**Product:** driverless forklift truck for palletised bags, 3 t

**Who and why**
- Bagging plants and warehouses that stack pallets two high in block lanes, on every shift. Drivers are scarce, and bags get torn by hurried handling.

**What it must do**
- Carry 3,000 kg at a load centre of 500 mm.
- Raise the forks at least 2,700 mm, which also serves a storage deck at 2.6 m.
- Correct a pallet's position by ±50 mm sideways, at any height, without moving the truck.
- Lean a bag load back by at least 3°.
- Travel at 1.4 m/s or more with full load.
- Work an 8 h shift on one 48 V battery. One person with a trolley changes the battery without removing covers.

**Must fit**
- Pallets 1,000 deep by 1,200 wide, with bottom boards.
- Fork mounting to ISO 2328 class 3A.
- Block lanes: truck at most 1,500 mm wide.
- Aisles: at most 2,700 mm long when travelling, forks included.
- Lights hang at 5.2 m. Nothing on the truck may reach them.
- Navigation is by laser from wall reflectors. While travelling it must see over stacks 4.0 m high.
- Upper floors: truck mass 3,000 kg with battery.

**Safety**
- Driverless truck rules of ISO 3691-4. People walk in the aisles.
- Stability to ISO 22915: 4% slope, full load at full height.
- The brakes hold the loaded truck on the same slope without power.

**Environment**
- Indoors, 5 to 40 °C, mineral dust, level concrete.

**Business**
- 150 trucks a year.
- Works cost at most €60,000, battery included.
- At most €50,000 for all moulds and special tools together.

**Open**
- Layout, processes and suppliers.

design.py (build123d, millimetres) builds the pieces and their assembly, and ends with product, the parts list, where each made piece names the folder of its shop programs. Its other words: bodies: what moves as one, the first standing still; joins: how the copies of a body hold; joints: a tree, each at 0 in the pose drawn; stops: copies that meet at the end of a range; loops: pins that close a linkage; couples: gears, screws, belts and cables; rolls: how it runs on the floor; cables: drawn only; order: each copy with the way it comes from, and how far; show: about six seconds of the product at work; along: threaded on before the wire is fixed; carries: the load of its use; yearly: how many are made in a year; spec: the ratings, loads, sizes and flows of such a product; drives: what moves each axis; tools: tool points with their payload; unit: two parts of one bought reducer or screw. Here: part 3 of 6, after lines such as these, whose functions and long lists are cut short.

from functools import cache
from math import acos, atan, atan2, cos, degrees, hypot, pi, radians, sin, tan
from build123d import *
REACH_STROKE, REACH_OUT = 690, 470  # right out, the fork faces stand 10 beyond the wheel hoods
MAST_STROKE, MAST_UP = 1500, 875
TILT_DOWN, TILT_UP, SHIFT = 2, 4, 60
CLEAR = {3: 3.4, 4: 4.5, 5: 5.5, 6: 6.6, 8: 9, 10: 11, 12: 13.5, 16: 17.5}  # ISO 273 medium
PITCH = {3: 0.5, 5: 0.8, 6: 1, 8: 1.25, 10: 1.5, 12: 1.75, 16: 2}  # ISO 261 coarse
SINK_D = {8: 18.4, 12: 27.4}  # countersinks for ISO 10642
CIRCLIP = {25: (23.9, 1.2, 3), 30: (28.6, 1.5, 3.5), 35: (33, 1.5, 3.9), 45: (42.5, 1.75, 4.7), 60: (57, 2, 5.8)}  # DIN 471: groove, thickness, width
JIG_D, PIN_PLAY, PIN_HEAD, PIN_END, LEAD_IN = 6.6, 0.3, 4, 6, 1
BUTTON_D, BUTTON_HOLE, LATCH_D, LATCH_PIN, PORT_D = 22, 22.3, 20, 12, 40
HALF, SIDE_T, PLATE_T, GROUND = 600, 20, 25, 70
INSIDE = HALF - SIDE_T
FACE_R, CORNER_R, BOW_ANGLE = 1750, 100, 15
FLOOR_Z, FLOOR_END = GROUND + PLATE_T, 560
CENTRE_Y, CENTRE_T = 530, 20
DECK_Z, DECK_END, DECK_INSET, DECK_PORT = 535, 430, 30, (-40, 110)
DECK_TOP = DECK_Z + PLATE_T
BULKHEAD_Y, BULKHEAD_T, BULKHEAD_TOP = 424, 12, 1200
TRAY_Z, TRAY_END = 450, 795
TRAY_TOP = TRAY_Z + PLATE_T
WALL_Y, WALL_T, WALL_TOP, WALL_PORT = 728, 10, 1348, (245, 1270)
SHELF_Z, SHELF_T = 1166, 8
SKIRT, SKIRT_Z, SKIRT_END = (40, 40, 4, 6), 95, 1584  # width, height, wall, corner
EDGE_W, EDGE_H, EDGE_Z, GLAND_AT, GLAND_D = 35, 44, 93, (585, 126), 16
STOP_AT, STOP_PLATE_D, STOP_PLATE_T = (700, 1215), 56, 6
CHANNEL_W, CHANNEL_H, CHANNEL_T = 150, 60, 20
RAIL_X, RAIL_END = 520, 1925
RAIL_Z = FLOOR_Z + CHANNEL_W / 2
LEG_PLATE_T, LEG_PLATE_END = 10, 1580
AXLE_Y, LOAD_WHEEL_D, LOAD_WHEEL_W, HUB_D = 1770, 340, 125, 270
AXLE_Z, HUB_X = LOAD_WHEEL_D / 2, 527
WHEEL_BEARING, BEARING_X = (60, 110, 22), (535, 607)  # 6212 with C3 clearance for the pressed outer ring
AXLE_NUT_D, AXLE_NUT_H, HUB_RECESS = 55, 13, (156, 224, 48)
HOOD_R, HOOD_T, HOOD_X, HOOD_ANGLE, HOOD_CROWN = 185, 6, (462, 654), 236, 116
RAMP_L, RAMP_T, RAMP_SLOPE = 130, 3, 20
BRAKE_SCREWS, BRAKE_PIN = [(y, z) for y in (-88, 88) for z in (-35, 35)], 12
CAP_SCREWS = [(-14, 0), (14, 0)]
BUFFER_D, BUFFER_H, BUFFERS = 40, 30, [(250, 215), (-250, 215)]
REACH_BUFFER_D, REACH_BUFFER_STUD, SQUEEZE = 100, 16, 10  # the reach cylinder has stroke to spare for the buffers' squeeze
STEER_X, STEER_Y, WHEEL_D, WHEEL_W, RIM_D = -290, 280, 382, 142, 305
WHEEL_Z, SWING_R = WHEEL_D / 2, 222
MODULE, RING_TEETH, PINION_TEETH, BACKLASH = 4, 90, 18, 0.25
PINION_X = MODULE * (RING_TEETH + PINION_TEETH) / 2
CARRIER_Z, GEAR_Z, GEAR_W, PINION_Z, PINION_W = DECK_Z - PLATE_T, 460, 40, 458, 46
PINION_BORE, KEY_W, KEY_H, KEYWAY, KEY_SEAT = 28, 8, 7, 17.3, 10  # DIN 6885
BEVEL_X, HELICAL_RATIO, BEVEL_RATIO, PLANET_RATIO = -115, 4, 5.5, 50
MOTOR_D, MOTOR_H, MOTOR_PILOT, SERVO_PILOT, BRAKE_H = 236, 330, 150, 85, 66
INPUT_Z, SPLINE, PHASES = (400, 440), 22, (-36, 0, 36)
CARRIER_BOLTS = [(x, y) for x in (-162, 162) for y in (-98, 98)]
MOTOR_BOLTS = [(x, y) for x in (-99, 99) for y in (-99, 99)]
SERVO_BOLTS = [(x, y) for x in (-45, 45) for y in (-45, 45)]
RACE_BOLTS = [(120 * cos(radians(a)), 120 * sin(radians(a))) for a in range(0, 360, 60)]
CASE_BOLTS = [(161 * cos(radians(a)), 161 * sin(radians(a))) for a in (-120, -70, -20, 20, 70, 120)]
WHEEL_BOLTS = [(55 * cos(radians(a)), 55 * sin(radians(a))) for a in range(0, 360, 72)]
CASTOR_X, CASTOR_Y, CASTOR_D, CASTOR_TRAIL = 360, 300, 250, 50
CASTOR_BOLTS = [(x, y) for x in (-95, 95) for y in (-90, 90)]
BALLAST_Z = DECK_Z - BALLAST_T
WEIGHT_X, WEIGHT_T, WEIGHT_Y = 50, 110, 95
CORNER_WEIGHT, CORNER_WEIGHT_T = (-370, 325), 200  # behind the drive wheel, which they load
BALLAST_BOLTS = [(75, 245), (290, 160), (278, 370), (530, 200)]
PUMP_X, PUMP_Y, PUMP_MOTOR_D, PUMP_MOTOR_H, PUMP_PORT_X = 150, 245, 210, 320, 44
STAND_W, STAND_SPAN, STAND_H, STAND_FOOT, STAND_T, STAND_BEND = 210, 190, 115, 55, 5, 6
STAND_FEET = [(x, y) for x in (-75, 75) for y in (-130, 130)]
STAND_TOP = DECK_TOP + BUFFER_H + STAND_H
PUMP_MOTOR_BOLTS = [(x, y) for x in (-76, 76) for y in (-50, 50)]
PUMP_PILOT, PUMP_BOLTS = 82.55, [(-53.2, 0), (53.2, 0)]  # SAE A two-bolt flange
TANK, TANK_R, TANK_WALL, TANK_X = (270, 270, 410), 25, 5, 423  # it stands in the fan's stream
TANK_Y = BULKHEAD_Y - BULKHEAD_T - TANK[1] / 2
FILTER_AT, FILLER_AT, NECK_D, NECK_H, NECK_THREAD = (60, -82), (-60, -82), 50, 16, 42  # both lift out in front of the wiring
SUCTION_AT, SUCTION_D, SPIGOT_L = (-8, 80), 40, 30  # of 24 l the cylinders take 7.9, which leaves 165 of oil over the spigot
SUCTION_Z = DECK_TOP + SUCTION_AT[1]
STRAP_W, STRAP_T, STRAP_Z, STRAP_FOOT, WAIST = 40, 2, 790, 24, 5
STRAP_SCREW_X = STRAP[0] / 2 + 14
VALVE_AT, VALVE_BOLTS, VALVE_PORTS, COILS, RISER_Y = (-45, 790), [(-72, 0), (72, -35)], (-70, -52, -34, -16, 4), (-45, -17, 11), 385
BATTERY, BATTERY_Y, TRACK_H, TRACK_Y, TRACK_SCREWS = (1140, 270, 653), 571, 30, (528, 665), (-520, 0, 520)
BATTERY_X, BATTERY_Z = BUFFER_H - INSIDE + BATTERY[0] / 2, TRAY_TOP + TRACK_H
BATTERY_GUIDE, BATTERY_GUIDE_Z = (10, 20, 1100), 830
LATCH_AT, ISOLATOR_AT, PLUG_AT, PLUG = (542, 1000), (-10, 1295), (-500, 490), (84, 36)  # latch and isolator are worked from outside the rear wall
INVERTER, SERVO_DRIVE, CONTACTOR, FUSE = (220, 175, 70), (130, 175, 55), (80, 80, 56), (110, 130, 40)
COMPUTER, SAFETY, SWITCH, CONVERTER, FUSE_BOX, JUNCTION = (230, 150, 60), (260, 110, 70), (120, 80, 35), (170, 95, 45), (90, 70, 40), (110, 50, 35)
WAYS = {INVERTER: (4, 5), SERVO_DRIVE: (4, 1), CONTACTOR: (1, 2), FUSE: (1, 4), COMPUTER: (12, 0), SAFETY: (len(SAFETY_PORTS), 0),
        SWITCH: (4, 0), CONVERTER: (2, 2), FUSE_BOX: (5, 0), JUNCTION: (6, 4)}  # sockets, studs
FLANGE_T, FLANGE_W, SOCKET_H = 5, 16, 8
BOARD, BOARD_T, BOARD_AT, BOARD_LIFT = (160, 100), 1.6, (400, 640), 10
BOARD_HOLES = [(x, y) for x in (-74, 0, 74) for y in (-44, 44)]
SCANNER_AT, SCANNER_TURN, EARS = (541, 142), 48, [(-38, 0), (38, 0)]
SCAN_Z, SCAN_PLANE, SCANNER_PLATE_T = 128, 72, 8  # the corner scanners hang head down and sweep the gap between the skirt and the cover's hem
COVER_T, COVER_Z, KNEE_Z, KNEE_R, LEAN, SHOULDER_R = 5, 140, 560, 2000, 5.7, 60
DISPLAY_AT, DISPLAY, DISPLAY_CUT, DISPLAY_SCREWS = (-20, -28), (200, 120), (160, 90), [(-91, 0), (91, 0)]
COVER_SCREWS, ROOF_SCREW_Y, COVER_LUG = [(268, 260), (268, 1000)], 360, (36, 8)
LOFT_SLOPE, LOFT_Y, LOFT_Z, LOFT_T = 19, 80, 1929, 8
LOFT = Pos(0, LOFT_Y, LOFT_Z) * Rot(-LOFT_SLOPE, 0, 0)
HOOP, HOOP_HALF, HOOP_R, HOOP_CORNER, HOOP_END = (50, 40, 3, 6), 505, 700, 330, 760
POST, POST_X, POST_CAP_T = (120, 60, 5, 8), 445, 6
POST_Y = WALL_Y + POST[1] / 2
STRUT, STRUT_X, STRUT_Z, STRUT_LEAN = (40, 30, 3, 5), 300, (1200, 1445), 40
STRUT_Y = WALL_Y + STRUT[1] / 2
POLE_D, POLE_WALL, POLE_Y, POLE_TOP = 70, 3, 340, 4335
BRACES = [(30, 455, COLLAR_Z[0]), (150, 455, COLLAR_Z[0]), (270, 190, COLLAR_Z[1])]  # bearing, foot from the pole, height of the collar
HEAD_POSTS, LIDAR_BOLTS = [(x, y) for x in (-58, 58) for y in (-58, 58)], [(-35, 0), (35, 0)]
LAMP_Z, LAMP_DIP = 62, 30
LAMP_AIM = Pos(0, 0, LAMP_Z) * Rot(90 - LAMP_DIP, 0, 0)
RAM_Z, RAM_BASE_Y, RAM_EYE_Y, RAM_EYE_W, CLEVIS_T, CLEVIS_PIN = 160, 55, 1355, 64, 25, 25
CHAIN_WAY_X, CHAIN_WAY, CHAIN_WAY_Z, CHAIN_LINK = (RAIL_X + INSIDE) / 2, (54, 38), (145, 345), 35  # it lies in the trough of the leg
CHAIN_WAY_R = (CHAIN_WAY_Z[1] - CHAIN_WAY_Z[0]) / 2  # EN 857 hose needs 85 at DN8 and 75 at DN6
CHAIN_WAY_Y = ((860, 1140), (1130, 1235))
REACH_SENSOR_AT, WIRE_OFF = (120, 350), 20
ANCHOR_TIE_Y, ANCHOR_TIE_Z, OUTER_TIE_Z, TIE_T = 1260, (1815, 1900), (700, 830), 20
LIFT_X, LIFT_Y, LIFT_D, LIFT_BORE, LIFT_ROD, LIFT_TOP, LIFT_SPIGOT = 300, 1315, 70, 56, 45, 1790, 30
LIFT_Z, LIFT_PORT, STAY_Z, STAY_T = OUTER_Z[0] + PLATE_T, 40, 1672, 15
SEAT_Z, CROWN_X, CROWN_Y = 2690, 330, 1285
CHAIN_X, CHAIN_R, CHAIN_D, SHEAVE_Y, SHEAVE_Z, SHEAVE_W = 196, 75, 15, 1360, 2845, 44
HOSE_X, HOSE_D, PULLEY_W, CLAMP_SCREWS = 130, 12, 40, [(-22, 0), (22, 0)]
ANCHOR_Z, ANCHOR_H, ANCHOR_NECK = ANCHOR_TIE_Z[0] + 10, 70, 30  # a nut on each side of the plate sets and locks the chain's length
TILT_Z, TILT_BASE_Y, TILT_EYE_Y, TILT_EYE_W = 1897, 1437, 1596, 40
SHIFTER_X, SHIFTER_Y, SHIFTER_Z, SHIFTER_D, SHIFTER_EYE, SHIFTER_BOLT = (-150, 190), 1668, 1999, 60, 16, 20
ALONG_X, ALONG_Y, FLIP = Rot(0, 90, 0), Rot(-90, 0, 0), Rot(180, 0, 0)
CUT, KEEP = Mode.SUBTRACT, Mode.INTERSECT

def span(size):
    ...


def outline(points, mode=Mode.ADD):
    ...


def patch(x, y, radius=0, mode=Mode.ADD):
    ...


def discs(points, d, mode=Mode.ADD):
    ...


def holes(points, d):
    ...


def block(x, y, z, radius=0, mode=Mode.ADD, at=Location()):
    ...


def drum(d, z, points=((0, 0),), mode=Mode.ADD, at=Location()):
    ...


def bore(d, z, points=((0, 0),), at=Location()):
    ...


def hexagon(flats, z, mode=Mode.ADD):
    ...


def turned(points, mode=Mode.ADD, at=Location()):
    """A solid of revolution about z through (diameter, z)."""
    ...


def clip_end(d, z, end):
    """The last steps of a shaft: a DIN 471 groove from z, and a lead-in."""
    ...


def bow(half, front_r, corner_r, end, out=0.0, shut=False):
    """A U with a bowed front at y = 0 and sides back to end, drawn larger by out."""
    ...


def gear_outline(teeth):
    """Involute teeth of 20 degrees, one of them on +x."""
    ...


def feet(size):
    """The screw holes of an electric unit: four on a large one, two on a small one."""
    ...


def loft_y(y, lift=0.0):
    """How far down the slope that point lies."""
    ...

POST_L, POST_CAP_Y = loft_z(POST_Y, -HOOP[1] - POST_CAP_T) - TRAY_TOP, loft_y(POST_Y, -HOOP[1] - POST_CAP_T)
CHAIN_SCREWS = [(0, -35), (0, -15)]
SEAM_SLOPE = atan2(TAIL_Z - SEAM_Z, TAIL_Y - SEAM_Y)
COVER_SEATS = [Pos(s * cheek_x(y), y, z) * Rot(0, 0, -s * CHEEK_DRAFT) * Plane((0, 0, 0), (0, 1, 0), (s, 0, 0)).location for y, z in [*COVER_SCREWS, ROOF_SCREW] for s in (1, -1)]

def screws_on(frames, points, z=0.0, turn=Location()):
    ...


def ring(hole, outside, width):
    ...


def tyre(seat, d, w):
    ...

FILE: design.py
# ======== Bought drive units
def motor_frame(d, h):
    """Both slotted end shields of an induction motor, their tie rods and the terminal board."""
    turned([(30.4, 0), (d, 0), (d, 65), (d - 24, 65), (d - 24, 14), (80, 14), (80, 30), (62, 30), (62, 14), (30.4, 14)])
    turned([(30.4, h), (d - 8, h), (d, h - 4), (d, h - 75), (d - 24, h - 75), (d - 24, h - 14), (80, h - 14), (80, h - 30), (62, h - 30), (62, h - 14), (30.4, h - 14)])
    with Locations((0, 0, 36), (0, 0, h - 40)):
        with PolarLocations(d / 2 - 6, 16, 11.25):
            Box(30, 16, 34, mode=CUT)
    drum(7, (65, h - 75), [(x * (d / 2 - 4) * cos(pi / 4), y * (d / 2 - 4) * sin(pi / 4)) for x in (1, -1) for y in (1, -1)])
    block(span(110), (-d / 2 - 22, -d / 2 + 10), (h - 20, h))
    drum(14, (h, h + 14), [(x, -d / 2 - 8) for x in PHASES])


def motor_stator(d, h):
    with BuildPart() as part:
        turned([(0.56 * d, 42), (d - 46, 42), (d - 46, 65), (d - 16, 65), (d - 16, h - 75), (d - 46, h - 75), (d - 46, h - 48), (0.56 * d, h - 48)])
    return part.part


def motor_rotor(d, h, low, high):
    turned([(0, low), (30, low), (30, 30.1), (38, 30.1), (38, 62), (0.55 * d, 62), (0.55 * d, h - 72), (38, h - 72), (38, h - 30.1), (30, h - 30.1), (30, high), (0, high)])


def make_motor_bearing():
    return ring(30.06, 62, 16)


def make_traction_frame():
    with BuildPart() as part:
        motor_frame(MOTOR_D, MOTOR_H)
        block(span(228), span(228), (0, 14), 15)
        drum(MOTOR_PILOT - 0.1, (-12, 0))
        bore(30.4, (-12, 14))
        bore(CLEAR[10], (0, 14), MOTOR_BOLTS)
    return part.part


def make_traction_stator():
    return motor_stator(MOTOR_D, MOTOR_H)


def make_traction_rotor():
    with BuildPart() as part:
        motor_rotor(MOTOR_D, MOTOR_H, INPUT_Z[1] - DECK_Z, MOTOR_H + BRAKE_H + 12)
        hexagon(SPLINE, (INPUT_Z[0] + 8 - DECK_Z, INPUT_Z[1] - DECK_Z))
    return part.part


def make_brake():
    with BuildPart() as part:
        turned([(31, 0), (165, 0), (165, BRAKE_H - 3), (159, BRAKE_H), (31, BRAKE_H), (31, 21.3), (132, 21.3), (132, 10.9), (31, 10.9)])
    return part.part


def make_brake_disc():
    return ring(30, 124, 10)


def make_motor_encoder():
    with BuildPart() as part:
        turned([(31, 0), (70, 0), (70, 20), (64, 24), (0, 24), (0, 14), (31, 14)])
    return part.part


def make_slewing_race():
    with BuildPart() as part:
        turned([(200, 10), (280, 10), (280, 18), (292, 18), (292, 32), (280, 32), (280, CARRIER_Z - GEAR_Z), (200, CARRIER_Z - GEAR_Z)])
        bore(CLEAR[12], (10, CARRIER_Z - GEAR_Z), RACE_BOLTS)
    return part.part


def make_slewing_gear():
    with BuildPart() as part:
        extrude(gear_outline(RING_TEETH), GEAR_W, dir=(0, 0, 1))
        bore(280.2, (0, GEAR_W))
        bore(292.2, (17.95, 32.05))
        bore(10, (0, 28), CASE_BOLTS)
    return part.part


def make_gear_case():
    axle, low, high = Pos(0, 0, WHEEL_Z) * ALONG_X, INPUT_Z[0] - 0.1, INPUT_Z[1] + 0.1
    with BuildPart() as part:
        turned([(0, GEAR_Z - 12), (345, GEAR_Z - 12), (345, GEAR_Z), (282, GEAR_Z), (282, GEAR_Z - 6), (90, GEAR_Z - 6), (70, GEAR_Z + 40), (0, GEAR_Z + 40)])
        drum(204, (388, GEAR_Z - 12), [(BEVEL_X, 0)])  # helical stage
        block((BEVEL_X, 45), span(110), (388, GEAR_Z - 12), 45)
        block((-165, -80), span(120), (WHEEL_Z, 388), 20)
        turned([(0, -196), (115, -196), (125, -178), (206, -178), (226, -168), (226, -80), (120, -80), (120, -48), (0, -48)], at=axle)  # bevel stage
        turned([(0, -190), (80, -190), (80, -188), (95, -188), (95, -165), (206, -165), (206, -90), (80, -90), (80, -85), (95, -85), (95, -62), (80, -62), (80, -48), (0, -48)], CUT, axle)
        bore(190, (low, high), [(BEVEL_X, 0)])
        bore(36.1, (WHEEL_Z, low), [(BEVEL_X, 0)])
        bore(56, (low, high))
        bore(30.4, (high, GEAR_Z + 40))
        bore(CLEAR[10], (GEAR_Z - 12, GEAR_Z), CASE_BOLTS)
    return part.part


def make_input_pinion():
    with BuildPart() as part:
        drum(45, INPUT_Z)
        hexagon(SPLINE, (INPUT_Z[0] + 6, INPUT_Z[1]), CUT)
    return part.part


def make_bevel_shaft():
    with BuildPart() as part:
        turned([(0, 255), (26, 255), (36, 288), (36, INPUT_Z[0]), (184.8, INPUT_Z[0]), (184.8, INPUT_Z[1]), (0, INPUT_Z[1])])
    return part.part


def make_wheel_shaft():
    with BuildPart() as part:
        turned([(0, -188), (60, -188), (60, -164.9), (72, -164.9), (72, -160), (198, -160), (198, -134), (130, -130), (130, -140), (72, -140), (72, -85.1), (60, -85.1), (60, -45), (140, -45), (140, -20), (70, -20), (70, -5), (0, -5)])
        bore(12, (-45, -20), WHEEL_BOLTS)
    return part.part


def make_shaft_bearing():
    return ring(60.06, 95, 23)


def make_shaft_seal():
    return ring(60.06, 80, 8)


def make_drive_rim():
    w = WHEEL_W / 2
    with BuildPart() as part:
        turned([(70.1, -20), (RIM_D - 24, -20), (RIM_D - 18, -w), (RIM_D, -w), (RIM_D, w), (RIM_D - 18, w), (RIM_D - 24, -5), (70.1, -5)])
        bore(CLEAR[12], (-20, -5), WHEEL_BOLTS)
    return part.part


def make_drive_tyre():
    return tyre(RIM_D, WHEEL_D, WHEEL_W)


def make_steering_reducer():
    with BuildPart() as part:
        block(span(110), span(110), (0, 12), 10)
        drum(SERVO_PILOT - 0.1, (-20, 0))
        drum(100, (12, 120))
        turned([(0, -20), (36.1, -20), (36.1, 19.9), (80, 19.9), (80, 100.1), (14.1, 100.1), (14.1, 120), (0, 120)], CUT)
        bore(CLEAR[8], (0, 12), SERVO_BOLTS)
    return part.part


def make_steering_shaft():
    low, seat = PINION_Z + 1 - DECK_Z, PINION_Z + PINION_W - DECK_Z
    with BuildPart() as part:
        turned([(10, low), (PINION_BORE - 2, low), (PINION_BORE, low + 1), (PINION_BORE, seat), (36, seat), (36, 20), (76, 20), (76, 100), (0, 100), (0, low + 24), (10, low + 24)])
        with Locations((KEY_SEAT, 0, seat - PINION_W / 2)):
            add(make_pinion_key(), mode=CUT)
    return part.part


def make_steering_stator():
    with BuildPart() as part:
        turned([(56, 120), (100, 120), (100, 300), (84, 306), (84, 332), (0, 332), (0, 300), (14.1, 300), (14.1, 284), (56, 284)])
        block(span(36), (-60, -45), (262, 296), 4)  # power and encoder socket
    return part.part


def make_steering_rotor():
    with BuildPart() as part:
        turned([(0, 100.5), (14, 100.5), (14, 120.1), (20, 120.1), (20, 150), (54, 150), (54, 270), (14, 270), (14, 299.9), (0, 299.9)])
    return part.part


def make_pinion_key():
    with BuildPart() as part:
        with BuildSketch(Plane.YZ):
            SlotOverall(32, KEY_W, rotation=90)
        extrude(amount=KEY_H)
    return part.part


def make_cover_washer():
    return ring(6.4, 18, 1.6)


def make_pinion_washer():
    return ring(11, 34, 3)


def make_castor_plate():
    with BuildPart() as part:
        block(span(230), span(220), (BALLAST_Z - 12, BALLAST_Z), 15)
        turned([(50.1, 290), (140, 290), (140, BALLAST_Z - 12), (0, BALLAST_Z - 12), (0, 325), (90.1, 325), (90.1, 304.9), (50.1, 304.9)])  # swivel and spring pack
        bore(CLEAR[12], (BALLAST_Z - 12, BALLAST_Z), CASTOR_BOLTS)
    return part.part


def make_castor_fork():
    with BuildPart() as part:
        turned([(0, 270), (150, 270), (150, 289.9), (50, 289.9), (50, 305), (90, 305), (90, 324.9), (0, 324.9)])
        with BuildSketch(Plane.YZ):
            outline([(-65, 270), (65, 270), (40 - CASTOR_TRAIL, CASTOR_D / 2), (-40 - CASTOR_TRAIL, CASTOR_D / 2)])
            discs([(-CASTOR_TRAIL, CASTOR_D / 2)], 80)
            holes([(-CASTOR_TRAIL, CASTOR_D / 2)], 30.1)
        extrude(amount=13, both=True)
    return part.part


def make_castor_wheel():
    half = [(30, 13.1), (70, 13.1), (70, 16), (CASTOR_D - 10, 16), (CASTOR_D, 21), (CASTOR_D, 61), (CASTOR_D - 10, 66), (200, 66), (190, 48), (70, 48), (64, 66), (0, 66)]
    with BuildPart() as part:
        turned([*[(d, -z) for d, z in reversed(half)], *half])
    return part.part


# ======== Bought hydraulics
def make_pump_motor_frame():
    with BuildPart() as part:
        motor_frame(PUMP_MOTOR_D, PUMP_MOTOR_H)
        bore(PUMP_PILOT + 0.05, (0, 7))
        bore(10, (0, 14), PUMP_BOLTS + PUMP_MOTOR_BOLTS)
    return part.part


def make_pump_stator():
    return motor_stator(PUMP_MOTOR_D, PUMP_MOTOR_H)


def make_pump_rotor():
    with BuildPart() as part:
        motor_rotor(PUMP_MOTOR_D, PUMP_MOTOR_H, 8, PUMP_MOTOR_H - 2)
        hexagon(15, (8, 34), CUT)
    return part.part


def make_gear_pump():
    with BuildPart() as part:
        with BuildSketch():
            SlotOverall(130, 28)
            Circle(48)
        extrude(amount=-12)
        drum(PUMP_PILOT, (0, 6))
        bore(CLEAR[10], (-12, 0), PUMP_BOLTS)
        block(span(80), span(100), (-115, -12), 14)
        drum(SUCTION_D, (0, PUMP_PORT_X), [(STAND_TOP - SUCTION_Z, TANK_Y + SUCTION_AT[0] - PUMP_Y)], at=ALONG_X)
        drum(30, (-PUMP_PORT_X, 0), [(STAND_TOP - SUCTION_Z, -24)], at=ALONG_X)
        turned([(0, -80.1), (40, -80.1), (40, -49.9), (18.1, -49.9), (18.1, 6), (0, 6)], CUT)
    return part.part


def make_pump_shaft():
    with BuildPart() as part:
        turned([(0, -80), (39.8, -80), (39.8, -50), (18, -50), (18, 8), (0, 8)])
        hexagon(15, (8, 32))
    return part.part


def make_valve_block():
    with BuildPart() as part:
        block(span(170), span(110), (0, 12), 5)
        block(span(120), span(110), (12, 62), 3)
        bore(CLEAR[8], (0, 12), VALVE_BOLTS)
        drum(26, (55, 110), [(x, -40) for x in COILS], at=ALONG_Y)  # proportional coils
        drum(24, (55, 70), [(45, -20)], at=ALONG_Y)
        drum(16, (-68, -55), [(x - VALVE_AT[0], RISER_Y - BULKHEAD_Y + BULKHEAD_T) for x in VALVE_PORTS], at=ALONG_Y)
    return part.part


def make_tank_neck():
    with BuildPart() as part:
        turned([(NECK_THREAD, -6), (NECK_D - 0.2, -6), (NECK_D - 0.2, 0), (70, 0), (70, 4), (56, 4), (56, NECK_H), (NECK_THREAD, NECK_H)])
    return part.part


def make_return_filter():  # its outlet stays under the lowest oil level
    with BuildPart() as part:
        turned([(0, -310), (24, -310), (24, -170), (38, -170), (38, -NECK_H), (NECK_THREAD, -NECK_H), (NECK_THREAD, 0), (58, 0), (58, 52), (46, 60), (0, 60)])
        drum(26, (-42, 0), [(-26, 0)], at=ALONG_X)
    return part.part


def make_filler_cap():
    with BuildPart() as part:
        turned([(0, -70), (38, -70), (38, -NECK_H), (NECK_THREAD, -NECK_H), (NECK_THREAD, 0), (56, 0), (56, 12), (66, 12), (66, 36), (58, 40), (0, 40)])
    return part.part


def make_suction_spigot():
    with BuildPart() as part:
        turned([(32, -8), (SUCTION_D - 0.2, -8), (SUCTION_D - 0.2, 0), (52, 0), (52, 5), (38, 5), (38, SPIGOT_L), (32, SPIGOT_L)])
    return part.part


def ears(width):
    """The two-screw foot of a small unit."""
    block(span(2 * EARS[1][0] + 16), span(width), (0, FLANGE_T), 6)
    bore(CLEAR[6], (0, FLANGE_T), EARS)


def make_selector_valve():
    with BuildPart() as part:
        ears(56)
        block(span(54), span(56), (0, 55), 3)
        drum(36, (55, 100), [(0, 6)])
    return part.part


def make_lowering_valve():
    with BuildPart() as part:
        ears(50)
        block(span(54), span(50), (0, 60), 3)
        drum(30, (25, 70), [(0, -35)], at=ALONG_Y)
    return part.part


def eye(z, d, hole, width):
    drum(d, span(width), [(-z, 0)], at=ALONG_X)
    bore(hole, span(2 * width), [(-z, 0)], ALONG_X)


def barrel(tube, hole, rod, z, room):
    """A cylinder's tube from z[0] to z[1], with the room in which its piston runs."""
    turned([(0, z[0]), (tube - 2, z[0]), (tube, z[0] + 1), (tube, z[1] - 2), (tube - 4, z[1]), (rod + 0.1, z[1]), (rod + 0.1, room[1]), (hole, room[1]), (hole, room[0]), (0, room[0])])


def piston(hole, rod, z, end):
    turned([(0, z[0]), (hole - 0.1, z[0]), (hole - 0.1, z[1]), (rod, z[1]), (rod, end), (0, end)])


def make_reach_barrel():
    with BuildPart() as part:
        barrel(60, 50, 30, (18, RAM_EYE_Y - RAM_BASE_Y - REACH_OUT - SQUEEZE - 30), (45 - SQUEEZE, 75 + REACH_STROKE))
        eye(0, 50, CLEVIS_PIN + 0.2, RAM_EYE_W)
        block(span(30), (-52, -27), (370, 435), 3)  # load-holding valve
        drum(12, (40, 55 + REACH_STROKE), [(0, -33)])  # feed tube
    return part.part


def make_reach_rod():
    with BuildPart() as part:
        piston(50, 30, (45 + REACH_OUT, 75 + REACH_OUT), RAM_EYE_Y - RAM_BASE_Y - 15)
        eye(RAM_EYE_Y - RAM_BASE_Y, 50, CLEVIS_PIN + 0.2, RAM_EYE_W)
    return part.part


def make_lift_barrel():
    with BuildPart() as part:
        barrel(LIFT_D, LIFT_BORE, LIFT_ROD, (0, LIFT_TOP - LIFT_Z), (55, 105 + MAST_STROKE))
        bore(12, (0, 24))
        bore(17, (-LIFT_D / 2, -12), [(-LIFT_PORT, 0)], ALONG_X)  # G3/8 port with the hose-burst valve
    return part.part


def make_lift_rod():
    seat = SEAT_Z - LIFT_Z
    with BuildPart() as part:
        piston(LIFT_BORE, LIFT_ROD, (55 + MAST_UP, 105 + MAST_UP), seat)
        turned([(0, seat), (LIFT_SPIGOT, seat), *clip_end(LIFT_SPIGOT, seat + PLATE_T, seat + PLATE_T + PIN_END), (0, seat + PLATE_T + PIN_END)])
    return part.part


def make_tilt_barrel():
    with BuildPart() as part:
        barrel(95, 80, 35, (28, 118), (40, 102))
        block(span(TILT_EYE_W), span(44), (0, 30))
        eye(0, 48, CLEVIS_PIN + 0.2, TILT_EYE_W)
    return part.part


def make_tilt_rod():
    with BuildPart() as part:
        piston(80, 35, (55, 73), TILT_EYE_Y - TILT_BASE_Y - 14)
        eye(TILT_EYE_Y - TILT_BASE_Y, 48, CLEVIS_PIN + 0.2, TILT_EYE_W)
    return part.part


def make_shift_barrel():
    with BuildPart() as part:
        barrel(SHIFTER_D, 50, 25, (45, 230), (117 - SHIFT, 142 + SHIFT))
        block(span(SHIFTER_EYE), span(32), (14, 46))
        eye(0, 50, SHIFTER_BOLT + 0.2, SHIFTER_EYE)
    return part.part


def make_shift_rod():
    end = SHIFTER_X[1] - SHIFTER_X[0]
    with BuildPart() as part:
        piston(50, 25, (117, 142), end - 32)
        block(span(SHIFTER_EYE), span(32), (end - 33, end - 14))
        eye(end, 50, SHIFTER_BOLT + 0.2, SHIFTER_EYE)
    return part.part


def make_chain_anchor():
    with BuildPart() as part:
        block(span(2 * CHAIN_D + 2), span(22), (ANCHOR_NECK, ANCHOR_H), 3)
        drum(16, (-45, ANCHOR_NECK))
    return part.part

def make_hose_clamp():
    with BuildPart() as part:
        block(span(60), span(30), (0, 38))
        with BuildSketch(Plane.XZ):
            with Locations((0, SHEAVE_Y - CHAIN_R - ANCHOR_TIE_Y)):
                SlotOverall(2 * HOSE_D + 2, HOSE_D + 0.5)
        extrude(amount=15, both=True, mode=CUT)
        bore(CLEAR[6], (0, 38), CLAMP_SCREWS)
    return part.part


def chain_run(length, rolled=0):
    (w, h), turn = CHAIN_WAY, degrees(CHAIN_LINK / CHAIN_WAY_R)
    centre = Pos(0, length, h / 2 - CHAIN_WAY_R)
    links = [Pos(0, (k + 0.5) * CHAIN_LINK, h / 2) for k in range(length // CHAIN_LINK)] + [centre * Rot(-(k + 0.5) * turn, 0, 0) * Pos(0, 0, CHAIN_WAY_R - 1) for k in range(rolled)]
    with BuildPart() as part:
        block(span(w), (-50, length), (0, 3))
        with Locations(*links):
            with GridLocations(w - 5, 0, 2, 1):
                Box(5, CHAIN_LINK - 2, h)
            with Locations((0, 0, h / 2 - 1.5)):
                Box(w, 24, 3)
        bore(CLEAR[6], (0, 3), CHAIN_SCREWS)
    return part.part


def make_fixed_chain_run():
    return chain_run(CHAIN_WAY_Y[0][1] - CHAIN_WAY_Y[0][0])


def make_moving_chain_run():
    return chain_run(CHAIN_WAY_Y[1][1] - CHAIN_WAY_Y[1][0], rolled=6)


# ======== Bought electrics
def make_battery():
    long, wide, high = BATTERY
    with BuildPart() as part:
        with BuildSketch() as plan:  # its leading corners find the guides and push the latch back
            outline([(x, y * s) for s in (1, -1) for x, y in [(long / 2, wide / 2), (40 - long / 2, wide / 2), (-long / 2, wide / 2 - 17)][::s]])
            fillet(plan.vertices(), 6)
        extrude(amount=high)
        for turn in (0, 180):  # each end: gauge, charging socket, switch, service lid, rating plate and grip
            end = Rot(0, 0, turn) * Plane.YZ.offset(long / 2).location
            block((-75, 95), (490, 610), (0, 4), 8, at=end)
            block((-55, 45), (515, 585), (2, 4), 3, CUT, end)
            drum(70, (0, 8), [(-15, 445)], at=end)
            block((-35, 15), (355, 395), (0, 4), 4, at=end)
            block((-75, 75), (145, 300), (0, 2), 6, at=end)
            block(span(224), (72, 132), (0, 2), 3, at=end)
            block(span(150), (22, 58), (-15, 0), 12, CUT, end)
        bore(LATCH_PIN + 1, (wide / 2 - 18, wide / 2), [(LATCH_AT[0] - BATTERY_X, BATTERY_Z - LATCH_AT[1])], ALONG_Y)
        block((-PLUG[0], PLUG[0] / 2), span(PLUG[1] + 5), (high - 30, high), 6, CUT, Pos(PLUG_AT[0] - BATTERY_X, PLUG_AT[1] - BATTERY_Y))  # socket
    return part.part


def make_battery_plug():  # it hangs through the shelf, and the battery rolls onto it
    with BuildPart() as part:
        ears(50)
        block(span(PLUG[1]), span(PLUG[0]), (-44, 12), 6)
    return part.part


def make_isolator():
    with BuildPart() as part:
        ears(50)
        block(span(56), span(50), (0, 70), 5)
        drum(14, (70, 70 + SOCKET_H), [(-15, 0), (15, 0)])
        turned([(0, 0), (20, 0), (20, -26), (38, -26), (38, -38), (26, -44), (0, -45)])
    return part.part


def make_battery_track():
    with BuildPart() as part:
        block(span(1120), span(36), (0, TRACK_H - 6))
        block(span(1120), span(28), (4, TRACK_H), mode=CUT)
        drum(24, span(30), [(x, 12 - TRACK_H) for x in (-450, -150, 150, 450)], at=ALONG_Y)
        bore(CLEAR[8], (0, 4), [(x, 0) for x in TRACK_SCREWS])
    return part.part


def make_battery_latch():
    with BuildPart() as part:
        turned([(0, -34), (LATCH_PIN - 3, -34), (LATCH_PIN, -32), (LATCH_PIN, -18), (LATCH_D, -18), (LATCH_D, 0), (16, 0), (16, 22), (33, 30), (31, 38), (0, 40)])
        hexagon(24, (0, 10))
    return part.part


def housing(size):
    """A flanged electric unit, with keyed sockets along one edge of its lid and terminal studs along the other."""
    long, wide, high = size
    inner, (sockets, studs) = long - 2 * FLANGE_W, WAYS[size]
    with BuildPart() as part:
        block(span(long), span(wide), (0, FLANGE_T), 5)
        block(span(inner), span(wide), (0, high), 5)
        chamfer(part.edges().group_by(Axis.Z)[-1], 2)
        bore(CLEAR[6], (0, FLANGE_T), feet(size))
        with Locations(*[(x, y, high) for x, y in terminals(size)[:sockets]]):
            Box(min(16, inner / sockets - 3), 14, 2 * SOCKET_H)
        if studs:
            drum(14, (high, high + SOCKET_H), terminals(size)[sockets:])
    return part.part


def terminals(size):
    inner = size[0] - 2 * FLANGE_W - 4
    return [(inner * ((k + 0.5) / count - 0.5), edge * (size[1] / 2 - 14)) for count, edge in zip(WAYS[size], (1, -1)) for k in range(count)]


def make_inverter():
    return housing(INVERTER)


def make_steering_drive():
    return housing(SERVO_DRIVE)


def make_contactor():
    return housing(CONTACTOR)


def make_fuse_holder():
    return housing(FUSE)


def make_vehicle_computer():
    return housing(COMPUTER)


def make_safety_controller():
    return housing(SAFETY)


def make_network_switch():
    return housing(SWITCH)


def make_converter():
    return housing(CONVERTER)


def make_fuse_box():
    return housing(FUSE_BOX)


def make_junction_box():
    return housing(JUNCTION)


def make_valve_board():
    with BuildPart() as part:
        block(span(BOARD[0]), span(BOARD[1]), (0, BOARD_T))
        bore(3.2, (0, BOARD_T), BOARD_HOLES)
    return part.part


def make_scanner():
    with BuildPart() as part:
        ears(30)
        turned([(0, 0), (56, 0), (56, 55), (46, 57), (54, 88), (54, 94), (0, 96)])
    return part.part


def make_wire_sensor():
    with BuildPart() as part:
        ears(24)
        drum(56, (0, 50))
        drum(12, (50, 68), [(0, -WIRE_OFF)])
    return part.part


def make_pallet_camera():
    with BuildPart() as part:
        ears(30)
        block(span(54), (-110, 15), (0, 30), 6)
        drum(16, (-4, 0), [(-13, -90), (13, -90)])
    return part.part


def make_load_sensor():
    with BuildPart() as part:
        ears(30)
        block((-28, 16), span(30), (0, 36), 4)
        drum(18, (15, 18), [(-18, -20)], at=ALONG_Y)  # it looks past the fork's inner edge
    return part.part


def make_slack_switch():  # the taut chain holds its roller in
    chain = ANCHOR_TIE_Y - TIE_T - (SHEAVE_Y - CHAIN_R - CHAIN_D / 2)
    with BuildPart() as part:
        ears(28)
        block(span(30), (-14, 75), (0, 30), 3)
        block(span(8), (60, 70), (chain + 9, 0))
        drum(18, span(26), [(-chain - 9, 65)], at=ALONG_X)
    return part.part


def make_horn():
    with BuildPart() as part:
        ears(24)
        turned([(0, 0), (40, 0), (56, 20), (56, 34), (20, 38), (0, 38)])
    return part.part


def make_fan():
    with BuildPart() as part:
        ears(30)
        block(span(120), (12, 50), (0, 120))
        turned([(44, 12), (114, 12), (114, 50), (44, 50)], CUT, Pos(0, 0, 60) * ALONG_Y)
        with Locations(*[Pos(0, 31, 60) * Rot(0, turn, 0) for turn in (30, 90, 150)]):
            Box(116, 38, 4)
        for y in (12, 48):  # finger guards
            for d in (58, 76, 94):
                turned([(d, y), (d + 4, y), (d + 4, y + 2), (d, y + 2)], at=Pos(0, 0, 60) * ALONG_Y)
    return part.part


def make_contact_edge():
    path = bow(HALF, FACE_R, CORNER_R, SKIRT_END, SKIRT[0])
    with BuildPart() as part:
        with BuildSketch(Plane.XZ.offset(-SKIRT_END)) as section:
            with Locations((HALF + SKIRT[0], 0)):
                patch((0, EDGE_W), span(EDGE_H))
                fillet(section.vertices().group_by(Axis.X)[-1], 18)
                patch((9, EDGE_W - 6), span(EDGE_H - 18), 8, CUT)
        sweep(path=path)
    return part.part


def make_stop_button():
    with BuildPart() as part:
        turned([(0, -16), (BUTTON_D, -16), (BUTTON_D, 0), (30, 0), (30, 8), (20, 8), (20, 14), (40, 14), (40, 22), (28, 28), (0, 29)])
    return part.part


def make_stop_contacts():
    with BuildPart() as part:
        drum(30, (0, 8))
        block(span(30), span(40), (8, 44), 3)
        bore(BUTTON_D, (0, 12))
    return part.part


def make_stop_box():
    with BuildPart() as part:
        ears(40)
        block(span(52), span(52), (0, 28), 6)
    return part.part


def make_stop_mushroom():
    with BuildPart() as part:
        turned([(0, 28), (20, 28), (20, 36), (34, 36), (34, 43), (24, 48), (0, 49)])
    return part.part


def panel_unit(top):
    """A unit for a 22 mm hole; top is its shape above the panel."""
    turned([(0, -38), (20, -38), (20, -14), (BUTTON_D, -14), (BUTTON_D, 0), *top])


@cache
def make_push_button():
    with BuildPart() as part:
        panel_unit([(30, 0), (30, 8), (24, 9), (23, 13), (0, 14)])
    return part.part


def make_key_switch():
    with BuildPart() as part:
        panel_unit([(44, 0), (40, 10), (26, 12), (26, 20), (0, 20)])
        block(span(4), span(26), (20, 46), 1)
    return part.part


def make_buzzer():
    with BuildPart() as part:
        panel_unit([(42, 0), (40, 9), (14, 10), (14, 5), (0, 5)])
    return part.part


def make_button_nut():
    with BuildPart() as part:
        hexagon(26, (0, 6))
        bore(BUTTON_D, (0, 6))
    return part.part


def make_display():
    with BuildPart() as part:
        block(span(DISPLAY[0]), span(DISPLAY[1]), (0, 12), 14)
        chamfer(part.edges().group_by(Axis.Z)[-1], 3)
        block(span(DISPLAY_CUT[0]), span(DISPLAY_CUT[1]), (-32, 0), 3)
        block(span(154), span(86), (9, 12), mode=CUT)
        bore(5, (0, 8), DISPLAY_SCREWS)
    return part.part


def make_display_glass():
    with BuildPart() as part:
        block(span(154), span(86), (9, 10.5))
    return part.part


def make_lidar():
    with BuildPart() as part:
        block(span(106), span(106), (0, 55), 22)
        chamfer(part.edges().group_by(Axis.Z)[-1], 8)
        drum(15, (50, 62), [(0, -22)], at=ALONG_Y)  # M12 socket
        bore(6, (0, 10), LIDAR_BOLTS)
    return part.part


def make_lidar_window():
    with BuildPart() as part:
        turned([(0, 55), (76, 55), (70, 108), (0, 108)])
    return part.part


def make_lidar_lid():
    with BuildPart() as part:
        turned([(0, 108), (84, 108), (84, 112), (60, 116.5), (0, 116.5)])
    return part.part


def stirrup(width):
    """A lamp's swivel bracket, with a tapped boss."""
    block(span(width + 6), span(26), (0, LAMP_Z + 10))
    block(span(width), span(26), (3, LAMP_Z + 10), mode=CUT)
    drum(20, (0, 14))
    bore(8, (0, 14))


def make_line_projector():
    with BuildPart() as part:
        stirrup(130)
        block(span(130), span(46), span(48), 2, at=LAMP_AIM)
    return part.part


def make_line_lens():
    with BuildPart() as part:
        block(span(116), span(30), (24, 28), 8, at=LAMP_AIM)
    return part.part


def make_spot_projector():
    with BuildPart() as part:
        stirrup(76)
        turned([(0, -26), (60, -26), (80, -12), (80, 24), (0, 24)], at=LAMP_AIM)
    return part.part


def make_spot_lens():
    with BuildPart() as part:
        turned([(0, 24), (68, 24), (50, 30), (0, 32)], at=LAMP_AIM)
    return part.part


def make_amber_lamp():
    with BuildPart() as part:
        drum(22, (0, 22))
        turned([(0, -12), (70, -12), (70, 12), (0, 12)], at=Pos(0, 0, 50) * ALONG_X)
        bore(8, (0, 14))
    return part.part


def make_amber_lens():
    with BuildPart() as part:
        turned([(0, 0), (66, 0), (60, 14), (36, 22), (0, 24)])
    return part.part


def make_beacon_base():
    with BuildPart() as part:
        turned([(8, 0), (80, 0), (98, 12), (98, 34), (0, 34), (0, 14), (8, 14)])
    return part.part


def make_beacon_lens():
    with BuildPart() as part:
        drum(90, (34, 145))
        fillet(part.edges().group_by(Axis.Z)[-1], 25)
    return part.part


def make_aerial():
    with BuildPart() as part:
        turned([(0, -8), (8, -8), (8, 0), (26, 0), (24, 22), (12, 30), (10, 70), (4, 76), (3, 300), (0, 300)])
    return part.part


# ======== Parts list: what each piece is, which link carries it, and where its copies stand
PIECES, PLACES, BODIES = {}, {}, {"chassis": []}
S355, S235, C45, CRMO, ALU, ACETAL = "structural steel S355", "mild steel S235", "steel C45", "alloy steel 42CrMo4", "aluminium 5052-H32", "acetal (POM)"
GREY, DARK, RED, AMBER, BLUE = "#48505c paint", "#30353d paint", "#d9401f paint", "#ff9a1a plastic", "#2468ff plastic"
BLACK, PLASTIC, CAST = "black paint", "black plastic", "aluminium"


def every(name):
    return [f"{name}-{k + 1}" for k in range(len(PLACES[name]))]


def listed(name, entry, body, places):
    PIECES[name], PLACES[name] = entry, places if isinstance(places, list) else [places]
    for k, copy in enumerate(every(name)):
        BODIES.setdefault(body if isinstance(body, str) else body[k], []).append(copy)


def made(name, body, places, material=S355, finish=GREY, **more):
    listed(name, {"folder": name.lower().replace(" ", "_"), "material": material, "finish": finish, **more}, body, places)


def bought(name, body, places, what, grams, finish="steel", material="steel", **more):
    listed(name, {"bought": what, "grams": grams, "finish": finish, "material": material, **more}, body, places)


def standard(name, body, places, what):
    listed(name, {"bought": what}, body, places)


def circlips(name, body, places, d):
    bought(name, body, places, f"shaft circlip DIN 471 {d} x {CIRCLIP[d][1]}", round(d * d / 280), "blackened steel", "spring steel", flexible=True)


def tapped(d, points, z, pitch=None, male=False):
    pitch = pitch or PITCH[d]
    return [{"male": male, "d": d, "pitch": pitch, "from": [x, y, z[0]], "to": [x, y, z[1]]} for x, y in points]


def stud(d, z, pitch=None):
    return tapped(d, MIDDLE, z, pitch, True)


def frame(origin, x_dir, z_dir):
    return Plane(origin, x_dir, z_dir).location


def side(x, y=0, z=0):
    """A plate that stands along the truck, thick toward +x."""
    return frame((x, y, z), (0, 1, 0), (1, 0, 0))


def sides(x, t, y=0, z=0):
    return [side(x, y, z), side(-x - t, y, z)]


def face(y, x=0, z=0):
    """A plate that stands across the truck, thick toward the drive end."""
    return frame((x, y, z), (1, 0, 0), (0, -1, 0))


def back(y, x=0, z=0):
    return frame((x, y, z), (-1, 0, 0), (0, 1, 0))


def outward(x, y, z, way=1):
    return [frame((s * x, y, z), (0, s * way, 0), (s * way, 0, 0)) for s in (1, -1)]


def inward(x, y, z):
    return outward(x, y, z, -1)


def pair(x, y, z):
    return [Pos(s * x, y, z) for s in (1, -1)]


def handed(x, y, z, t):
    """A level plate on the right, and turned over on the left."""
    return [Pos(x, y, z), Pos(-x, y, z + t) * Rot(0, 180, 0)]


def then(frames, step):
    return [at * step for at in frames]


def lifted(frames, z):
    return then(frames, Pos(0, 0, z))


def sunk(frames, d):
    """Countersunk screws, seated just under the face."""
    return lifted(frames, (2.24 * d - SINK_D[d]) / 2)


MIDDLE = [(0, 0)]

# ---- Frame
RAILS = [frame((s * RAIL_X, CENTRE_Y, RAIL_Z), (0, 0, -s), (0, 1, 0)) for s in (1, -1)]
made("Floor plate", "chassis", Pos(0, 0, GROUND))
made("Side plate", "chassis", sides(INSIDE, SIDE_T))
made("Centre plate", "chassis", face(CENTRE_Y))
made("Drive deck", "chassis", Pos(0, 0, DECK_Z))
made("Battery tray", "chassis", Pos(0, 0, TRAY_Z))
made("Bulkhead", "chassis", face(BULKHEAD_Y))
made("Rear wall", "chassis", face(WALL_Y))
made("Shelf", "chassis", Pos(0, 0, SHELF_Z))
made("Apron", "chassis", Pos(0, FACE_R, FLOOR_Z), S235)
made("Skirt", "chassis", Pos(0, 0, SKIRT_Z), S235)
made("Reach rail", "chassis", RAILS, "structural steel S420")
made("Leg plate", "chassis", pair(CHAIN_WAY_X, 0, CHAIN_WAY_Z[0] - LEG_PLATE_T))
made("Leg keel", "chassis", handed(0, 0, GROUND, PLATE_T))
made("Frame weight", "chassis", side(WEIGHT_X))
made("Corner weight", "chassis", [Pos(0, 0, FLOOR_Z + k * CORNER_WEIGHT_T) for k in (0, 1)], S235)
made("Scanner plate", "chassis", handed(0, 0, SCAN_Z + SCAN_PLANE, SCANNER_PLATE_T))
made("Stop plate", "chassis", inward(HALF, *STOP_AT))
made("Battery stop", "chassis", side(-HALF))
made("Battery guide", "chassis", [side(0, y, BATTERY_GUIDE_Z) for y in (BULKHEAD_Y + BATTERY_GUIDE[0] / 2, WALL_Y - WALL_T - BATTERY_GUIDE[0] / 2)], S235)
made("Wheel axle", "chassis", outward(RAIL_X, AXLE_Y, AXLE_Z), finish="steel")
made("Wheel hood", "chassis", outward(HOOD_X[0], AXLE_Y, AXLE_Z), S235)
made("Hood ramp", "chassis", then(pair((INSIDE + HOOD_X[0]) / 2, AXLE_Y, AXLE_Z), Rot(RAMP_SLOPE, 0, 0) * Pos(0, 0, HOOD_R) * Rot(0, 0, -90)), S235)
LUG_TURNS = (0, 0, 0, 0, degrees(SEAM_SLOPE) - 90, 90 - degrees(SEAM_SLOPE))
made("Cover lug", "chassis", [at * Pos(0, 0, -COVER_T - COVER_LUG[1]) * Rot(0, 0, turn) for at, turn in zip(COVER_SEATS, LUG_TURNS)])

# ---- Upper frame
made("Post", "chassis", pair(POST_X, POST_Y, TRAY_TOP))
made("Post cap", "chassis", [LOFT * Pos(s * POST_X, POST_CAP_Y, -HOOP[1] - POST_CAP_T) * Rot(0, 0, 90 - 90 * s) for s in (1, -1)])
made("Hoop", "chassis", LOFT * Pos(0, 0, -HOOP[1] / 2), S235)
made("Platform", "chassis", LOFT)
made("Brace shelf", "chassis", [LOFT * at for at in pair(HOOP_HALF - 82, loft_y(POLE_Y + BRACES[0][1] * sin(radians(BRACES[0][0])), LOFT_T), 0)])
made("Strut foot", "chassis", pair(STRUT_X, STRUT_Y, STRUT_Z[0]))
made("Strut", "chassis", then(pair(STRUT_X, STRUT_Y, STRUT_Z[1]), Rot(STRUT_LEAN, 0, 0)))

# ---- Load wheels, castor, ballast
WHEELS = ["right wheel", "left wheel"]
BEARINGS = [at for x in BEARING_X for at in outward(x, AXLE_Y, AXLE_Z)]
made("Wheel hub", WHEELS, outward(HUB_X, AXLE_Y, AXLE_Z), "ductile iron", "cast iron")
bought("Load tyre", WHEELS, outward(HUB_X, AXLE_Y, AXLE_Z), "press-on polyurethane tyre 340 x 125 x 270 on a steel band, 3200 kg", 9500, "#b8642a plastic", "polyurethane on steel")
for name, body, grams in (("Wheel inner ring", "chassis", 330), ("Wheel outer ring", WHEELS * 2, 450)):
    bought(name, body, BEARINGS, "ball bearing 6212-2RS C3, 60 x 110 x 22", grams)
made("Wheel spacer", "chassis", lifted(BEARINGS[:2], WHEEL_BEARING[2]), C45, "blackened steel")
WHEEL_BRAKE_IS = "spring-applied load wheel brake 250 N m, 24 V 40 W"
bought("Wheel brake", "chassis", PLACES["Wheel axle"], WHEEL_BRAKE_IS, 4300, "zinc steel", threads=tapped(8, BRAKE_SCREWS, (0, 14)))
bought("Wheel brake disc", WHEELS, PLACES["Wheel axle"], WHEEL_BRAKE_IS, 650)
standard("Wheel brake screw", "chassis", sunk(screws_on(inward(RAIL_X - CHANNEL_T, AXLE_Y, AXLE_Z), BRAKE_SCREWS), 8), "ISO10642 M8x30")
bought("Axle nut", "chassis", lifted(BEARINGS[2:], WHEEL_BEARING[2]), "self-locking bearing nut GUK M55 x 2", 160, threads=tapped(AXLE_NUT_D, MIDDLE, (0, AXLE_NUT_H), 2))
made("Wheel cover", "chassis", outward(HOOD_X[1], AXLE_Y, AXLE_Z))
standard("Wheel cover screw", "chassis", screws_on(PLACES["Wheel cover"], CAP_SCREWS, HOOD_T), "ISO7380 M8x20")
CASTOR, CASTOR_IS = Pos(CASTOR_X, CASTOR_Y), "sprung twin swivel castor 250 x 50, polyurethane, 1800 kg; its spring is set to 100 kg, 3 mm from its stop"
made("Ballast", "chassis", Pos(0, 0, BALLAST_Z), S235)
standard("Ballast bolt", "chassis", sunk(screws_on([Pos(0, 0, DECK_TOP)], BALLAST_BOLTS), 12), "ISO10642 M12x50")
bought("Castor plate", "chassis", CASTOR, CASTOR_IS, 9000, "zinc steel")
bought("Castor fork", "castor", CASTOR, CASTOR_IS, 8000, "zinc steel")
bought("Castor wheel", "castor wheel", side(CASTOR_X, CASTOR_Y - CASTOR_TRAIL, CASTOR_D / 2), CASTOR_IS, 18000, "#b8642a plastic", "polyurethane on cast iron")
standard("Castor bolt", "chassis", screws_on([CASTOR], CASTOR_BOLTS, BALLAST_Z - 12, FLIP), "ISO4762 M12x30")

# ---- Drive and steering unit
STEER = Pos(STEER_X, STEER_Y)
MOTOR, SERVO, AXLE = STEER * Pos(0, 0, DECK_Z), STEER * Pos(PINION_X, 0, DECK_Z), side(STEER_X, STEER_Y, WHEEL_Z)
PINION = STEER * Pos(PINION_X, 0, PINION_Z) * Rot(0, 0, 180 / PINION_TEETH)
MOTOR_IS = "AC traction motor 48 V 6.5 kW, 35 N m, with 60 N m spring brake 24 V and two-channel safety encoder"
GEARBOX_IS = "helical and spiral bevel wheel gearbox 22:1, 2000 N m, 3200 kg wheel load"
SERVO_IS = "steering servo motor 48 V 0.75 kW with planetary gearbox 50:1 and absolute safety encoder"
SLEWING_IS = "sealed four-point slewing bearing 200 x 368 x 50, external gear module 4, 90 teeth"
WHEEL_IS = "polyurethane drive wheel 382 x 142, five bolts, 3200 kg"
made("Drive carrier", "chassis", STEER * Pos(0, 0, CARRIER_Z), finish=DARK)
standard("Carrier bolt", "chassis", screws_on([STEER], CARRIER_BOLTS, DECK_TOP), "ISO4762 M16x50")
bought("Slewing race", "chassis", STEER * Pos(0, 0, GEAR_Z), SLEWING_IS, 9500)
bought("Slewing gear", "steering", STEER * Pos(0, 0, GEAR_Z), SLEWING_IS, 11700, threads=tapped(10, CASE_BOLTS, (0, 28)))
standard("Race screw", "chassis", screws_on([STEER], RACE_BOLTS, GEAR_Z + 10, FLIP), "ISO4762 M12x60")
bought("Gear case", "steering", STEER, GEARBOX_IS, 36000, DARK, "ductile iron")
bought("Input pinion", "rotor", STEER, GEARBOX_IS, 400)
bought("Bevel shaft", "bevel shaft", STEER * Pos(BEVEL_X, 0), GEARBOX_IS, 8500)
bought("Wheel shaft", "drive wheel", AXLE, GEARBOX_IS, 13000, threads=tapped(12, WHEEL_BOLTS, (-20, -45)))
bought("Shaft bearing", "steering", [AXLE * Pos(0, 0, z) for z in (-188, -85)], GEARBOX_IS, 600)
bought("Shaft seal", "steering", AXLE * Pos(0, 0, -57), GEARBOX_IS, 25, "black rubber")
standard("Case screw", "steering", screws_on([STEER], CASE_BOLTS, GEAR_Z - 12, FLIP), "ISO4762 M10x35")
bought("Drive rim", "drive wheel", AXLE, WHEEL_IS, 17000, BLACK)
bought("Drive tyre", "drive wheel", AXLE * Pos(0, 0, -WHEEL_W / 2), WHEEL_IS, 7000, "#b8642a plastic", "polyurethane")
standard("Wheel bolt", "drive wheel", screws_on([AXLE], WHEEL_BOLTS, -5), "ISO4762 M12x35")
PUMP = Pos(PUMP_X, PUMP_Y, STAND_TOP)
bought("Traction frame", "chassis", MOTOR, MOTOR_IS, 7000, CAST, "aluminium")
bought("Traction stator", "chassis", MOTOR, MOTOR_IS, 33000, BLACK)
bought("Traction rotor", "rotor", MOTOR, MOTOR_IS, 20000)
bought("Traction bearing", "chassis", [MOTOR * Pos(0, 0, z) for z in (14, MOTOR_H - 30)], MOTOR_IS, 200)
bought("Brake", "chassis", MOTOR * Pos(0, 0, MOTOR_H), MOTOR_IS, 6500)
bought("Brake disc", "rotor", MOTOR * Pos(0, 0, MOTOR_H + 11), MOTOR_IS, 500)
bought("Motor encoder", "chassis", MOTOR * Pos(0, 0, MOTOR_H + BRAKE_H), MOTOR_IS, 150, PLASTIC, "PA6")
standard("Motor screw", "chassis", screws_on([MOTOR], MOTOR_BOLTS, 14), "ISO4762 M10x35")
bought("Steering reducer", "chassis", SERVO, SERVO_IS, 3200, CAST)
bought("Steering stator", "chassis", SERVO, SERVO_IS, 4200, BLACK)
bought("Steering rotor", "steering rotor", SERVO, SERVO_IS, 1500)
bought("Steering shaft", "pinion", PINION * Pos(0, 0, DECK_Z - PINION_Z), SERVO_IS, 2600, threads=tapped(10, MIDDLE, (PINION_Z + 1 - DECK_Z, PINION_Z + 25 - DECK_Z)))
standard("Servo screw", "chassis", screws_on([SERVO], SERVO_BOLTS, 12), "ISO4762 M8x30")
made("Steering pinion", "pinion", PINION, CRMO, "steel")
bought("Pinion key", "pinion", PINION * Pos(KEY_SEAT, 0, PINION_W / 2), "parallel key DIN 6885 A 8 x 7 x 32", 13)
bought("Pinion washer", "pinion", PINION * Pos(0, 0, -3), "large washer DIN 440 M10", 19, "zinc steel")
standard("Pinion screw", "pinion", PINION * Pos(0, 0, -3) * FLIP, "ISO4762 M10x25")

# ---- Hydraulic supply
PUMP_MOTOR_IS, PUMP_IS = "AC pump motor 48 V 13 kW S3 15 %, 46 N m at 2700 rpm, with sensor bearing, SAE A face", "gear pump 14 cm3, SAE A, 210 bar"
TANK_AT, BULKHEAD_FACE = Pos(TANK_X, TANK_Y, DECK_TOP), BULKHEAD_Y - BULKHEAD_T
NECKS = [TANK_AT * Pos(*at, TANK[2] + NECK_H) for at in (FILTER_AT, FILLER_AT)]
bought("Pump buffer", "chassis", screws_on([Pos(PUMP_X, PUMP_Y, DECK_TOP)], STAND_FEET), "rubber buffer mount 40 x 30 M8, stud and tapped hole", 85, "black rubber", "steel and rubber NR",
       threads=stud(8, (0, -18)) + tapped(8, MIDDLE, (BUFFER_H, BUFFER_H - 12)))
made("Pump stand", "chassis", PUMP * Pos(0, 0, -STAND_H) * Rot(0, 0, 90), S235, BLACK)
standard("Stand screw", "chassis", lifted(PLACES["Pump buffer"], BUFFER_H + STAND_T), "ISO4762 M8x16")
bought("Pump motor frame", "chassis", PUMP, PUMP_MOTOR_IS, 5500, CAST, "aluminium", threads=tapped(10, PUMP_BOLTS + PUMP_MOTOR_BOLTS, (0, 14)))
bought("Pump stator", "chassis", PUMP, PUMP_MOTOR_IS, 26000, BLACK)
bought("Pump rotor", "pump rotor", PUMP, PUMP_MOTOR_IS, 15000)
bought("Pump bearing", "chassis", [PUMP * Pos(0, 0, z) for z in (14, PUMP_MOTOR_H - 30)], PUMP_MOTOR_IS, 200)
standard("Pump motor screw", "chassis", screws_on([PUMP], PUMP_MOTOR_BOLTS, -STAND_T, FLIP), "ISO4762 M10x18")
bought("Gear pump", "chassis", PUMP, PUMP_IS, 3200, CAST, "aluminium")
bought("Pump shaft", "pump rotor", PUMP, PUMP_IS, 450)
standard("Pump screw", "chassis", screws_on([PUMP], PUMP_BOLTS, -12, FLIP), "ISO4762 M10x25")
made("Oil tank", "chassis", TANK_AT, "PA6", "#ded6b0 plastic")
made("Tank strap", "chassis", face(BULKHEAD_FACE, TANK_X, STRAP_Z), S235, BLACK)
standard("Strap screw", "chassis", screws_on(PLACES["Tank strap"], [(STRAP_SCREW_X, 0), (-STRAP_SCREW_X, 0)], STRAP_T), "ISO4762 M6x12")
bought("Return filter", "chassis", NECKS[0] * Rot(0, 0, -90), "screw-in return filter M42 x 2 with swivel port and seal, 50 l/min, 25 micron", 700, CAST, "aluminium", threads=stud(NECK_THREAD, (0, -NECK_H), 2))
bought("Filler cap", "chassis", NECKS[1], "filler breather M42 x 2 with dipstick and seal", 90, "red plastic", "PA6", threads=stud(NECK_THREAD, (0, -NECK_H), 2))
bought("Tank neck", "chassis", lifted(NECKS, -NECK_H), "spin-weld tank fitting, female M42 x 2", 30, "white plastic", "PA6", threads=tapped(NECK_THREAD, MIDDLE, (NECK_H, -6), 2))
bought("Suction spigot", "chassis", inward(TANK_X - TANK[0] / 2, TANK_Y + SUCTION_AT[0], SUCTION_Z)[0], "spin-weld hose spigot 38 mm", 22, "white plastic", "PA6")
bought("Valve block", "chassis", face(BULKHEAD_FACE, *VALVE_AT), "proportional valve block 24 V, 40 l/min, with 190 bar relief, 110 bar port reliefs for the reach, load valves that shut without power, and pressure sensors", 7000)
standard("Valve screw", "chassis", screws_on(PLACES["Valve block"], VALVE_BOLTS, 12), "ISO4762 M8x22")

# ---- Battery and electrics
made("Cooling plate", "chassis", face(BULKHEAD_FACE), ALU, "aluminium")
